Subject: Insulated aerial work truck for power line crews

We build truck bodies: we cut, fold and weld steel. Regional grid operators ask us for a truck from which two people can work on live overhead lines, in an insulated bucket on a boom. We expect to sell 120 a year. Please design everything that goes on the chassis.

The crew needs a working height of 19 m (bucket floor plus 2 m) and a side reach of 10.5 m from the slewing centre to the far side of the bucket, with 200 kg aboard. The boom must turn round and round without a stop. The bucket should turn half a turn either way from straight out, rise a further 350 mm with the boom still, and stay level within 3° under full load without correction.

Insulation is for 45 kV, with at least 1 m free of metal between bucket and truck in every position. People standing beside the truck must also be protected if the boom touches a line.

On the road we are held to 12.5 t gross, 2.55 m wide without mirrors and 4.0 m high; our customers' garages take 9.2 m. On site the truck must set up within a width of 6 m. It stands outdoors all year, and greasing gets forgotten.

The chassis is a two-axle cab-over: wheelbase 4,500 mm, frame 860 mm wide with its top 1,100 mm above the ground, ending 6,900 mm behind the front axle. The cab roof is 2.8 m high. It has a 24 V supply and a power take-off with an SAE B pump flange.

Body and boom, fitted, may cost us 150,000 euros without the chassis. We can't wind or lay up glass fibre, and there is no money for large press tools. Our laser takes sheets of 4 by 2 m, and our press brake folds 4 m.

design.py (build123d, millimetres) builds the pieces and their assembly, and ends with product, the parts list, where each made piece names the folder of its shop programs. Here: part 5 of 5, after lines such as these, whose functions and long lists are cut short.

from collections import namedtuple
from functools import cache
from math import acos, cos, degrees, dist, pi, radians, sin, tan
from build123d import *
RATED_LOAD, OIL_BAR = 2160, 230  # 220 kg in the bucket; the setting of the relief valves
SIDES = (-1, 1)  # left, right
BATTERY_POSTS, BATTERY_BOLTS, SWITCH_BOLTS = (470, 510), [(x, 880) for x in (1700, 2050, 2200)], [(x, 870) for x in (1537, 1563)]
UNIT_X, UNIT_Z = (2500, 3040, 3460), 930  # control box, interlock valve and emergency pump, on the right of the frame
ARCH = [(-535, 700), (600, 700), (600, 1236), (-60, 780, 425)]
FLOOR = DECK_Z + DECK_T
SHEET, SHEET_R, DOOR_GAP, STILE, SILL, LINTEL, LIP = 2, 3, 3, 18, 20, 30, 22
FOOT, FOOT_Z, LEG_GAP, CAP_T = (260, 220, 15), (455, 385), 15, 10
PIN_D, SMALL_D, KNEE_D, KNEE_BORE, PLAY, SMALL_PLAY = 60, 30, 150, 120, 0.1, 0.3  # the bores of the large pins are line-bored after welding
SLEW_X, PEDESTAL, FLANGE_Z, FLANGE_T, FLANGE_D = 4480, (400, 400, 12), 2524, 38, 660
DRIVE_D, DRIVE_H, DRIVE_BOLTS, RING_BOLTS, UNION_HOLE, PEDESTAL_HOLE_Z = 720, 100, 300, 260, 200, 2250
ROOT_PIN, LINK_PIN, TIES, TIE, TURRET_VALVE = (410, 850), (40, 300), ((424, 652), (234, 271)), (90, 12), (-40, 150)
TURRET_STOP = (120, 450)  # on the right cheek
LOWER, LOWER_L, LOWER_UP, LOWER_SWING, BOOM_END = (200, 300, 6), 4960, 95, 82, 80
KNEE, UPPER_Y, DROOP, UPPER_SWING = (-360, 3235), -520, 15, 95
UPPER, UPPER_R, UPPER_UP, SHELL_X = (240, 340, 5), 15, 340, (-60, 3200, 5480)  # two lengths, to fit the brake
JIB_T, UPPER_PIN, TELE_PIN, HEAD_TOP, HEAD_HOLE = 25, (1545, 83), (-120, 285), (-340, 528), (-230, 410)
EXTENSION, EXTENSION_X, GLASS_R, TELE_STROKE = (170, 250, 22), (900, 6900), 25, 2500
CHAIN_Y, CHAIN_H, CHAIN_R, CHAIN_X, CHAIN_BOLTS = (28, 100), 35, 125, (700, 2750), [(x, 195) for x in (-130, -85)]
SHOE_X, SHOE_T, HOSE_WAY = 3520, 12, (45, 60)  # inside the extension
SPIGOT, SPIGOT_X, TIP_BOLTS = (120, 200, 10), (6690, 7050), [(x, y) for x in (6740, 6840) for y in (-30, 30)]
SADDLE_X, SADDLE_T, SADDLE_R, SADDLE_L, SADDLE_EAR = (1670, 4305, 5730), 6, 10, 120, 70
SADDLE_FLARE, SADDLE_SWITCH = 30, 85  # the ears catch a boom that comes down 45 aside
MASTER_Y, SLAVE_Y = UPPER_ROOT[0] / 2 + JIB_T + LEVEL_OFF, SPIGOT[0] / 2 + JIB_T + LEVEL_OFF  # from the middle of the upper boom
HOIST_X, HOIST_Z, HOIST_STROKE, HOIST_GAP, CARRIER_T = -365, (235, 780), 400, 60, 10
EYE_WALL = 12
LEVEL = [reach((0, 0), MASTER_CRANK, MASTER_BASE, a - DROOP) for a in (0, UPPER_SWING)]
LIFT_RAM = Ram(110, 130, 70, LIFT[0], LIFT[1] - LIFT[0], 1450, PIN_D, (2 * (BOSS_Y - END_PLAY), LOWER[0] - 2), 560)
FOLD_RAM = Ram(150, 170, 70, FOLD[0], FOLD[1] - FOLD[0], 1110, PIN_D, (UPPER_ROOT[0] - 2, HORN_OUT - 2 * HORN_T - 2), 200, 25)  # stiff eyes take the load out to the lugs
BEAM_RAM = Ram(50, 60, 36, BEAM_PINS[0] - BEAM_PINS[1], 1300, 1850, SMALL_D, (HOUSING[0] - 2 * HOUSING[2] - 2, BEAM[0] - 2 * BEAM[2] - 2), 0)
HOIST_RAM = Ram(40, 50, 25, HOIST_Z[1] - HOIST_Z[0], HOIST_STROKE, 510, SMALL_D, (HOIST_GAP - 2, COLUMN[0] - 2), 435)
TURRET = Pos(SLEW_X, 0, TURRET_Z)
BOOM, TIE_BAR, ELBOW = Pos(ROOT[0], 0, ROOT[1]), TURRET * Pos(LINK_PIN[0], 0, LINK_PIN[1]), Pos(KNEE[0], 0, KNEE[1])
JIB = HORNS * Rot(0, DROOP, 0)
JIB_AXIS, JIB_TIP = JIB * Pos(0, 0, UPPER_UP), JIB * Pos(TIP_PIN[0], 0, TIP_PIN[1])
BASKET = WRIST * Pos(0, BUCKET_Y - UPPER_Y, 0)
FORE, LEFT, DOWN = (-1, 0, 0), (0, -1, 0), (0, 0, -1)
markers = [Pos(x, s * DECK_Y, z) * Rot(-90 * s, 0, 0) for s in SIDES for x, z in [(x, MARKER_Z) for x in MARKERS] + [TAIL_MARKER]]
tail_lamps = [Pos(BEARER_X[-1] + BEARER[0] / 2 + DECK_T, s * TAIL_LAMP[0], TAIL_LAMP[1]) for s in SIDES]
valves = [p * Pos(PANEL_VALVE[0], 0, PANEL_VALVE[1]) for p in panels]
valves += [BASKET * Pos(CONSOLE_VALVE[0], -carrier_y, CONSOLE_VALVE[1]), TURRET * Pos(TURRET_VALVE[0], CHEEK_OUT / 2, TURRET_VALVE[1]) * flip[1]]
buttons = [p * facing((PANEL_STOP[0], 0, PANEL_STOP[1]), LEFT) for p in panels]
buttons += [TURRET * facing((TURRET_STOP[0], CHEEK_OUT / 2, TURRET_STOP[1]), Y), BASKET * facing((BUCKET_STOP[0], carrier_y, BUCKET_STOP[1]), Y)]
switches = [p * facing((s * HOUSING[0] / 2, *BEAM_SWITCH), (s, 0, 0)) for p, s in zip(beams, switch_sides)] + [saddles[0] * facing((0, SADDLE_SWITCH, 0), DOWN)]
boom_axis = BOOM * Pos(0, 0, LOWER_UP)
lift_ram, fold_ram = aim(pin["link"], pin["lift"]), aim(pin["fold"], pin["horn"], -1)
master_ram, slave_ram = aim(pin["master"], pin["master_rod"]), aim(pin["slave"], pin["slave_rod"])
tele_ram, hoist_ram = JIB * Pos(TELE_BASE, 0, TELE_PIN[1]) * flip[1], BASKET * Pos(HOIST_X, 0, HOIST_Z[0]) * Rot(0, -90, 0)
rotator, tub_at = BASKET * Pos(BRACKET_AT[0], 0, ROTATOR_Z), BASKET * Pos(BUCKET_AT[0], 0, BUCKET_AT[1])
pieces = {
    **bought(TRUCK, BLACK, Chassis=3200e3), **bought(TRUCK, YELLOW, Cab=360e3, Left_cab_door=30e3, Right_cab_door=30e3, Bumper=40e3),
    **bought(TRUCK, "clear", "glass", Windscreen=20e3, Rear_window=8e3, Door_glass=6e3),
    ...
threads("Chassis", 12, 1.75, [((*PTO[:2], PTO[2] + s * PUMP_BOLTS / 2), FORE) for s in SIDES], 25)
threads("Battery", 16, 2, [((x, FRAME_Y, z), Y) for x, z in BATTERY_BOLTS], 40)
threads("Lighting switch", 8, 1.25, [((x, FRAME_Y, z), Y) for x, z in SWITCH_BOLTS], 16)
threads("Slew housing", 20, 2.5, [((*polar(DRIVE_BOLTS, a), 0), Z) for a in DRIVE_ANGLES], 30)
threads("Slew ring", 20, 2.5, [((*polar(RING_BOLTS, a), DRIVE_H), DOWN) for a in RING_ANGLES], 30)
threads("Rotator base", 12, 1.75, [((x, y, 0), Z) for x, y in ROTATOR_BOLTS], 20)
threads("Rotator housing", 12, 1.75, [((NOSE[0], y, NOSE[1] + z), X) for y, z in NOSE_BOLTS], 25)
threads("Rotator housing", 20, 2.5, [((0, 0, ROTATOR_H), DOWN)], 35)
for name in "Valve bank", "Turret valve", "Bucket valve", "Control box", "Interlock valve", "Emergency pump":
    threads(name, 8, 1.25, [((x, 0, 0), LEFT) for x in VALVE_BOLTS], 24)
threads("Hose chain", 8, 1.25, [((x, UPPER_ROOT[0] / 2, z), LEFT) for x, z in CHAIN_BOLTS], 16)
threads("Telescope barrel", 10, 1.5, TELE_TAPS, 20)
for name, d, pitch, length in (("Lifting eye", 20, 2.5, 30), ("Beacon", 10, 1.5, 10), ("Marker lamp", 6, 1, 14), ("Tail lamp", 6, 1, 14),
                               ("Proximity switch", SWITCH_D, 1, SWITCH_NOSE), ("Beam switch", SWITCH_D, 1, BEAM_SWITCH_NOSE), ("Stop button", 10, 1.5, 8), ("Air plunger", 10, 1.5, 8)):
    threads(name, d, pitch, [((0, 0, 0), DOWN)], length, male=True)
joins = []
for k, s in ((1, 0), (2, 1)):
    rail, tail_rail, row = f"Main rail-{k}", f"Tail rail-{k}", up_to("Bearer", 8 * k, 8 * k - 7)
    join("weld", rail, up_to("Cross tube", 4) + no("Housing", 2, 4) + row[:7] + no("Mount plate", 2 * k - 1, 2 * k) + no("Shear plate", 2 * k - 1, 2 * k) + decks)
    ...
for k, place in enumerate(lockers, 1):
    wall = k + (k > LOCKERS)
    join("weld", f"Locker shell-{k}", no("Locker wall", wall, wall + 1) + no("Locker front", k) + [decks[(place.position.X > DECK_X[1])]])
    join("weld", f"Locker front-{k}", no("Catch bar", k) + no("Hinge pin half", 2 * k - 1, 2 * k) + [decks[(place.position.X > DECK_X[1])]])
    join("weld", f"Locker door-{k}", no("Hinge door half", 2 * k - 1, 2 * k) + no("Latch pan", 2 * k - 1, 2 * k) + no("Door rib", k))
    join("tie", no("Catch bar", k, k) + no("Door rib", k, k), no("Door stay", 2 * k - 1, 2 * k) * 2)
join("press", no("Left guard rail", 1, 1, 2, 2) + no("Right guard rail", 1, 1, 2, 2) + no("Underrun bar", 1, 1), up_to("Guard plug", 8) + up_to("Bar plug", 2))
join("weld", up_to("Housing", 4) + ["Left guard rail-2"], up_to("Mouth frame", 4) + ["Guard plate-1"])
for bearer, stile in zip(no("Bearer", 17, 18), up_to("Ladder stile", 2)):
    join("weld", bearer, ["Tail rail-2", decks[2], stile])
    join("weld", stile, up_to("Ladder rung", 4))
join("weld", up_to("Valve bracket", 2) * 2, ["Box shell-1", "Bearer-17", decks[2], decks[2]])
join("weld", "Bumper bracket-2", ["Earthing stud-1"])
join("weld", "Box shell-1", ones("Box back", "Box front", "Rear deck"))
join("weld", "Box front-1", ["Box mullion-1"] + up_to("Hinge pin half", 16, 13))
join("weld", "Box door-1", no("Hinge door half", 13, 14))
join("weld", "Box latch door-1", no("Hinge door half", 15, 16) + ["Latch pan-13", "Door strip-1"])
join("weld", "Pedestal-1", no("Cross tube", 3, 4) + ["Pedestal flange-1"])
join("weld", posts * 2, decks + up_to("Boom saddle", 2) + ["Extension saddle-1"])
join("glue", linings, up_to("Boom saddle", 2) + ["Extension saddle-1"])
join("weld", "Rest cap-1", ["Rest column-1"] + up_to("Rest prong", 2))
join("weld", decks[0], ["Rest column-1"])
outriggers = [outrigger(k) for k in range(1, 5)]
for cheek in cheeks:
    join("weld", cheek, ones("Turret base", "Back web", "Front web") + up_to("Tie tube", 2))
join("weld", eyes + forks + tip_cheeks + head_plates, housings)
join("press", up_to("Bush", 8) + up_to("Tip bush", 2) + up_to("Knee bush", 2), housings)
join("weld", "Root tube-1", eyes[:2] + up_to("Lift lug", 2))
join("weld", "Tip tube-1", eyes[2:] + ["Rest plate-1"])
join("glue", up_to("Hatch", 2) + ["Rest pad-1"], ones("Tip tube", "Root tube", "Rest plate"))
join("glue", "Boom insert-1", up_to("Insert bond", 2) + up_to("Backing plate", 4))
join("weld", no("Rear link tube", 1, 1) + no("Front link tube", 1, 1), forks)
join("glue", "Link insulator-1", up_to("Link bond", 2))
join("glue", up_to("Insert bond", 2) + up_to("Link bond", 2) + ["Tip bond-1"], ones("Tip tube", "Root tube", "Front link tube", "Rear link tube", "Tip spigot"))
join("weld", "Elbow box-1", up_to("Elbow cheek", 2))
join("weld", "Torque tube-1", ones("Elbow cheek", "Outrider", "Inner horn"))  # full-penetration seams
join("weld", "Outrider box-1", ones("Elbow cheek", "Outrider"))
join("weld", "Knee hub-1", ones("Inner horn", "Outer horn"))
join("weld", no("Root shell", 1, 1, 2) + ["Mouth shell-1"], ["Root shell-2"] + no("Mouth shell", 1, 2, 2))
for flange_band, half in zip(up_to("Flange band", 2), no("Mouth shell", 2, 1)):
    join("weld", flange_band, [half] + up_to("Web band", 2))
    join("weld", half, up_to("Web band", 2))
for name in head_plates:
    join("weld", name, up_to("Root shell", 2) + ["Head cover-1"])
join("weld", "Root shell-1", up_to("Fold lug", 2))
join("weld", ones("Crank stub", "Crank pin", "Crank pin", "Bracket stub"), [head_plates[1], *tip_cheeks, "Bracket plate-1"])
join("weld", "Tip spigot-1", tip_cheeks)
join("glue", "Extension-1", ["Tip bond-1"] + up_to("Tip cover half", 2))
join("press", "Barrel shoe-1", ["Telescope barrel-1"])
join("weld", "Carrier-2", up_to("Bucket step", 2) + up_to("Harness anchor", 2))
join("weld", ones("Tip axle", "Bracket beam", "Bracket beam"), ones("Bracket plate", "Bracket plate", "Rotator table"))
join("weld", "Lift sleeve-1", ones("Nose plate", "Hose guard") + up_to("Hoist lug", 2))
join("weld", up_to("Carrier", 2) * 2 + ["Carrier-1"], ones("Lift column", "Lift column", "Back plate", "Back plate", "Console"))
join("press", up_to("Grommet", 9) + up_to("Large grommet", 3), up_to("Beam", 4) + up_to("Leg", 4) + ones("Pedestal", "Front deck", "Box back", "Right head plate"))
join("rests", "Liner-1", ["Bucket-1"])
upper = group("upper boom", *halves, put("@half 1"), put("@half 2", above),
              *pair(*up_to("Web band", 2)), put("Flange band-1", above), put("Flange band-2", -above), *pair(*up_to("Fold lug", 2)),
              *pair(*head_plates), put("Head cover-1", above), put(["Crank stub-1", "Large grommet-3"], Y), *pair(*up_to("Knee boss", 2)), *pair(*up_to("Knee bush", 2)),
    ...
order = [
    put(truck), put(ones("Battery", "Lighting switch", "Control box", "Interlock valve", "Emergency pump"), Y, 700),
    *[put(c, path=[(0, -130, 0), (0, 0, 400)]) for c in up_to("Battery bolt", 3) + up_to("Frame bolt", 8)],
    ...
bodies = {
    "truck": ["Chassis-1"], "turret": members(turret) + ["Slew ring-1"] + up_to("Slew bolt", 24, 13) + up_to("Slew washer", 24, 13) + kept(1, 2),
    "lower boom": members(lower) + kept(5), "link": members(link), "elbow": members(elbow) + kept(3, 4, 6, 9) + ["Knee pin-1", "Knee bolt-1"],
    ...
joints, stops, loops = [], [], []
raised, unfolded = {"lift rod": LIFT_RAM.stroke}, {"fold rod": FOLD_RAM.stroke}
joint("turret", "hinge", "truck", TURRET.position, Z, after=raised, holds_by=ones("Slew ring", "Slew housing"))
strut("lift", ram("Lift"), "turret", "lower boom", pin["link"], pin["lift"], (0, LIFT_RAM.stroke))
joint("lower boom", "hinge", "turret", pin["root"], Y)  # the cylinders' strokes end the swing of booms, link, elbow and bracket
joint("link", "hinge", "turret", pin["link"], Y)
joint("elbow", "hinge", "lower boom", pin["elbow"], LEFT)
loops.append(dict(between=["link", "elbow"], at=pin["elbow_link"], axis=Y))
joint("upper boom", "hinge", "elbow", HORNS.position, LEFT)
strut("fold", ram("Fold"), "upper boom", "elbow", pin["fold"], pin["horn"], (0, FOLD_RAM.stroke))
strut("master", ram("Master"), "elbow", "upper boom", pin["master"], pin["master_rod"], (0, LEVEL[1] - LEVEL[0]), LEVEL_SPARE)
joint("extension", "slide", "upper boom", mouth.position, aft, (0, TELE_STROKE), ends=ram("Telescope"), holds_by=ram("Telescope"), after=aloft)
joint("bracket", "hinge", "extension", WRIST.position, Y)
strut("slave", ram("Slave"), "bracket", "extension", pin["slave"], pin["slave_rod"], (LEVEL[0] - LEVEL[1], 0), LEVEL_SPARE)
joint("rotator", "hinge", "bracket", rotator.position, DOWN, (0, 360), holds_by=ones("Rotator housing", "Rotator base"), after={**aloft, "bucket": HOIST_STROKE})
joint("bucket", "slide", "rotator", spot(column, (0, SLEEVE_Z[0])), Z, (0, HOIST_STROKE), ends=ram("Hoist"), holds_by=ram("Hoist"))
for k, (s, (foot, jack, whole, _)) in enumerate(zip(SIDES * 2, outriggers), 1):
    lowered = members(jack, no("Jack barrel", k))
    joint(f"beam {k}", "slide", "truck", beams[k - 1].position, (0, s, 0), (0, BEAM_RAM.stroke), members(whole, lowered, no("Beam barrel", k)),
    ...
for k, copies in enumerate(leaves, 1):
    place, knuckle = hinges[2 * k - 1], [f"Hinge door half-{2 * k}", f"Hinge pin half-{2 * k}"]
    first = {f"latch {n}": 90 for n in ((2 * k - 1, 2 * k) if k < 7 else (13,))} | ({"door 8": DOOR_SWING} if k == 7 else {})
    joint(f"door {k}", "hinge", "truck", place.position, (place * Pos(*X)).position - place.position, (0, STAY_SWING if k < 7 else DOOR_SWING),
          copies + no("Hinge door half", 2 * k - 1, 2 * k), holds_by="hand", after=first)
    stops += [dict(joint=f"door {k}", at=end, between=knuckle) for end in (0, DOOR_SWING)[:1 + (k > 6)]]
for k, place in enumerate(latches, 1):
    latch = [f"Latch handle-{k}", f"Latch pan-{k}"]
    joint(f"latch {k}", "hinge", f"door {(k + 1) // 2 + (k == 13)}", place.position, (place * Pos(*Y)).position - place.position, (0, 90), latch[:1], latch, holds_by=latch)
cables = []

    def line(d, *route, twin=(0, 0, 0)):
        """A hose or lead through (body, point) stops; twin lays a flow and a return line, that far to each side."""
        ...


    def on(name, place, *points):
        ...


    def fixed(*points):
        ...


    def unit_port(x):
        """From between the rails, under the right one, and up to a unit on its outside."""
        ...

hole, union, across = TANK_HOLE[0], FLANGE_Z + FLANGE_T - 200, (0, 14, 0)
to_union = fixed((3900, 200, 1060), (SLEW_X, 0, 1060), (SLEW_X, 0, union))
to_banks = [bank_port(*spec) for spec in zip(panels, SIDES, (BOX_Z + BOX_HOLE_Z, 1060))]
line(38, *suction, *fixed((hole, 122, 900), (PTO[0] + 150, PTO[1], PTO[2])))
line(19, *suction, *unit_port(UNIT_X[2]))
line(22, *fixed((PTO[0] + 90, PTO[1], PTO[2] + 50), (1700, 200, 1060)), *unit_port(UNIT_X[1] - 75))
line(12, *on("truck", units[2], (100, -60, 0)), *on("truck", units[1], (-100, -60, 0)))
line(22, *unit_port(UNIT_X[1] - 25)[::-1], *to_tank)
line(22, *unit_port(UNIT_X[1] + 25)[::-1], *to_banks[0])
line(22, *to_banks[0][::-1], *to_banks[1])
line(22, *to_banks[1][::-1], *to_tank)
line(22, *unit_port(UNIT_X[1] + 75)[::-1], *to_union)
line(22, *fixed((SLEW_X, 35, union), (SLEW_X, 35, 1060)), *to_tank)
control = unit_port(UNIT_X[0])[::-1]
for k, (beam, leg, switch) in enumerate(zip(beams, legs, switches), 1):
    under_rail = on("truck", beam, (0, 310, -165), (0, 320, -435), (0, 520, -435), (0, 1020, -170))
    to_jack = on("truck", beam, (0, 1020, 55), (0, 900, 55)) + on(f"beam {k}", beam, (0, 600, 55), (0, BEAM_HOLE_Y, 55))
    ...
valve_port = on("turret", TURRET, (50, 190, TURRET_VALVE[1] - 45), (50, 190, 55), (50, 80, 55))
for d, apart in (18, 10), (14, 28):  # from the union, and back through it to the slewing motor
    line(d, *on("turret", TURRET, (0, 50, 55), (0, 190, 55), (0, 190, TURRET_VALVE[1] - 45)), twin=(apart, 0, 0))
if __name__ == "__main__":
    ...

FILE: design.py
    line(14, *on("turret", TURRET, (TURRET_VALVE[0] - 110, 190, TURRET_VALVE[1]), (-330, 170, 230)),
         *on("lift barrel", lift_ram, (LIFT_RAM.valve - 130, -130, 105), (LIFT_RAM.valve - 130, 0, 105), (LIFT_RAM.valve - 60, 0, 85)), twin=(0, 0, 8))
    line(14, *fixed((SLEW_X, 0, union), (SLEW_X, 0, PEDESTAL_HOLE_Z), (SLEW_X, 330, PEDESTAL_HOLE_Z), (SLEW_X + 365, 330, union + 60), (SLEW_X + 365, 330, union + 195)), twin=(0, 0, 8))
    up_turret = valve_port + on("turret", TURRET, (170, 0, 130), (420, 0, 140), (530, 0, 520), (535, 0, 945))
    in_boom = on("lower boom", boom_axis, (-BOOM_END, 0, 0), (-LOWER_L / 2, 0, 0), (BOOM_END - LOWER_L, 0, 0))
    trunk = up_turret + in_boom + on("elbow", ELBOW, (130, 0, 450), (100, -230, 470))
    past_knee = on("upper boom", JIB, (HEAD_HOLE[0], 220, HEAD_HOLE[1]), (HEAD_HOLE[0], 0, HEAD_HOLE[1]))
    line(14, *trunk, *on("upper boom", JIB, (300, 160, 250), (1200, 160, 200)), *on("fold barrel", fold_ram, (FOLD_RAM.valve, 110, 40), (FOLD_RAM.valve, 35, 100)), twin=(10, 0, 10))
    line(14, *trunk, *past_knee, *on("upper boom", JIB, (TELE_PIN[0], 0, TELE_PIN[1] + PIN_D / 2 + EYE_WALL)), twin=across)

    lane, low, way_up = sum(CHAIN_Y) / 2, UPPER_UP - UPPER[1] / 2 + UPPER[2] + SHEET + CHAIN_H / 2, UPPER_UP + HOSE_WAY[0]
    in_jib = past_knee + on("upper boom", JIB, (-200, 10, low), (CHAIN_X[1] + 60, 10, low), (CHAIN_X[1] + 60, lane, low), (CHAIN_X[0], lane, low))  # along the tray
    in_jib += on("upper boom", JIB, (CHAIN_X[0] - 100, lane, low + CHAIN_R), (CHAIN_X[0], lane, low + 2 * CHAIN_R - CHAIN_H))  # and back through the chain
    in_jib += on("extension", JIB, (EXTENSION_X[0], 0, way_up), (SPIGOT_X[1], 0, way_up)) + on("extension", JIB_TIP, (-90, 0, 100), (-60, 0, 220))
    to_bucket = on("rotator", BASKET, (-110, -160, 545), (-110, 0, 545), (-110, 0, 830)) + on("bucket", BASKET, (-250, 0, 870), (-370, -110, 830))

    line(14, *trunk, *in_jib, *to_bucket, *on("bucket", valves[2], (110, -40, 0)), twin=across)
    line(24, *trunk, *in_jib, *to_bucket, *on("bucket", valves[2], (110, -40, 25)))  # eight pilot tubes, by which the bucket's levers work the turret valve
    master_port = on("master rod", master_ram, (LEVEL[0], 0, PIN_D / 2 + EYE_WALL))
    line(8, *on("bucket", valves[2], (110, -40, -25)), *to_bucket[::-1], *in_jib[::-1], *master_port, twin=(0, 7, 0))  # to fill and trim the levelling circuit
    line(10, *master_port, *in_jib, *on("extension", JIB_TIP, (-60, SLAVE_Y, 220)), *on("slave rod", slave_ram, (LEVEL[1], 0, PIN_D / 2 + EYE_WALL)), twin=(0, 7, 0))
    window = on("bucket", BASKET, (-490, -130, 250))
    to_sector = on("rotator", rotator, (240, -160, 90), (240, 145, 90), (240, 145, 180), (60, 145, 180))
    to_hoist = on("rotator", BASKET, (-500, 0, 250), (HOIST_X - HOIST_RAM.tube / 2, 0, 290))
    for end in to_sector, to_hoist:
        line(10, *on("bucket", valves[2], (0, -40, -45)), *window, *end, twin=(0, 0, 6))
    line(10, *on("rotator", rotator, (60, 145, 220), (200, 145, 220), (200, 58, 220)), twin=(0, 0, 6))
    line(6, *on("rotator", hoist_ram, (HOIST_RAM.valve, 0, 60), (HOIST_RAM.valve, 0, 100)), *to_hoist[:1], *window, *to_sector)  # by this the two valves lock each other
    plunger = on("bucket", BASKET, (-370, 110, 830)) + on("bucket", buttons[3], (0, 0, 45))
    line(6, *on("turret", TURRET, (0, 50, 55)), *trunk[2:], *in_jib, *to_bucket[:-1], *plunger)  # air, so that no wire crosses the insulation
    line(6, *control, *to_union)

    # Current: the battery feeds the lighting switch, the control box and the emergency pump; each has its own fuse
    for y in BATTERY_POSTS:
        for d, x, z in (8, 1550, 900), (8, UNIT_X[0], UNIT_Z + 70), (14, UNIT_X[2], UNIT_Z + 70):
            line(d, *fixed((1650, y, 960), (1650, y, 1080), (x, y, 1080), (x, y, z)))
    for x in UNIT_X[1] - 50, UNIT_X[1] + 50, UNIT_X[2]:  # to the two solenoids and the pump's contactor
        line(5, *control[:3], *unit_port(x)[1:], twin=(0, 0, 3))
    for route, button in zip(to_banks, buttons):
        line(5, *control, *route[:-1], *on("truck", button, (0, 0, 45)), twin=(0, 0, 3))
    line(5, *control, *to_union, twin=(3, 0, 0))  # to the slip ring, and from there to the turret's button
    line(5, *on("turret", TURRET, (0, 50, 55), (0, 175, 55), (TURRET_STOP[0], 175, 55), (TURRET_STOP[0], 175, TURRET_STOP[1] - 32)), twin=(3, 0, 0))
    line(5, *control, *fixed((hole, 100, 1060), (hole, 100, FLOOR + 30), (SADDLE_X[0] - 60, UPPER_Y + SADDLE_SWITCH, FLOOR + 30)),
         *on("truck", switches[4], (0, 0, 200), (0, 0, 42)), twin=(3, 0, 0))
    switched = fixed((1520, 520, 860), (1380, 520, 790), (1380, 300, 790), (1380, 200, 1060))
    line(5, *fixed((440, 300, ARCH[2][1]), (600, 300, 1060)), *switched[::-1], twin=(0, 3, 0))  # from the cab to the switch's relay
    for k, s in enumerate(SIDES):
        loom = switched[:2] if s > 0 else switched + fixed((1380, -300, 1060), (1380, -320, 790), (1380, -520, 790))
        for x, y, z in [(p * Pos(0, 0, -14)).position for p in markers[4 * k:4 * k + 4]]:
            line(5, *loom, *fixed((1380, s * 520, 1070), (x - 30, s * 520, 1070), (x - 30, y - s * 60, z), (x, y, z)), twin=(0, 0, 3))
        x, y, z = (tail_lamps[k] * Pos(-14, 0, 0)).position  # seven cores from the chassis' socket, so that the cab's pedal and stalks work these lamps
        line(7, *fixed((6930, 0, 930), (6950, 0, 790), (6640, s * 300, 790), (6640, s * 520, 790), (x - 30, s * 560, z), (x - 30, y, z), (x, y, z)), twin=(0, 0, 4))

    def push(ram):
        return pi / 4 * ram.bore ** 2 * OIL_BAR / 10

    product = {
        "name": "Insulated aerial work truck, 20 m", "yearly": 120, "pieces": pieces, "bodies": bodies, "joins": joins, "joints": joints, "stops": stops, "loops": loops,
        "couples": [{"follows": "slave rod", "drive": "master rod", "ratio": -1, "cable": True}],
        "rolls": {"along": FORE, "wheels": [[f"wheel {k}", f"Tyre-{k}"] for k in range(1, 5)]},
        "slings": [[f"Door stay-{k}", "truck", f"door {(k + 1) // 2}"] for k in range(1, 13)],
        "order": order, "cables": cables, "carries": [{"on": ["Liner-1"], "newtons": RATED_LOAD}],
        "spec": {"size": [8300, None, 3830], "volts": 24,
                 "work": [{"drive": "lift rod", "by": "fluid", "out": "lower boom", "travel": LOWER_SWING, "rated": push(LIFT_RAM)},
                          {"drive": "fold rod", "by": "fluid", "out": "upper boom", "travel": UPPER_SWING, "rated": push(FOLD_RAM)}],
                 "loads": [{"on": "Liner-1", "newtons": RATED_LOAD, "way": DOWN}]},
        "show": [{"move": {f"beam {k}": BEAM_RAM.stroke for k in range(1, 5)}, "seconds": 0.8},
                 {"move": {f"jack {k}": FOOT_Z[(k - 1) // 2] for k in range(1, 5)}, "seconds": 0.7},  # as far as the ground
                 {"move": raised, "seconds": 1.5}, {"move": unfolded, "seconds": 1.5},
                 {"move": {"extension": TELE_STROKE, "bucket": HOIST_STROKE}, "seconds": 1}, {"move": {"turret": 60, "rotator": 180}, "seconds": 1.5}],
    }
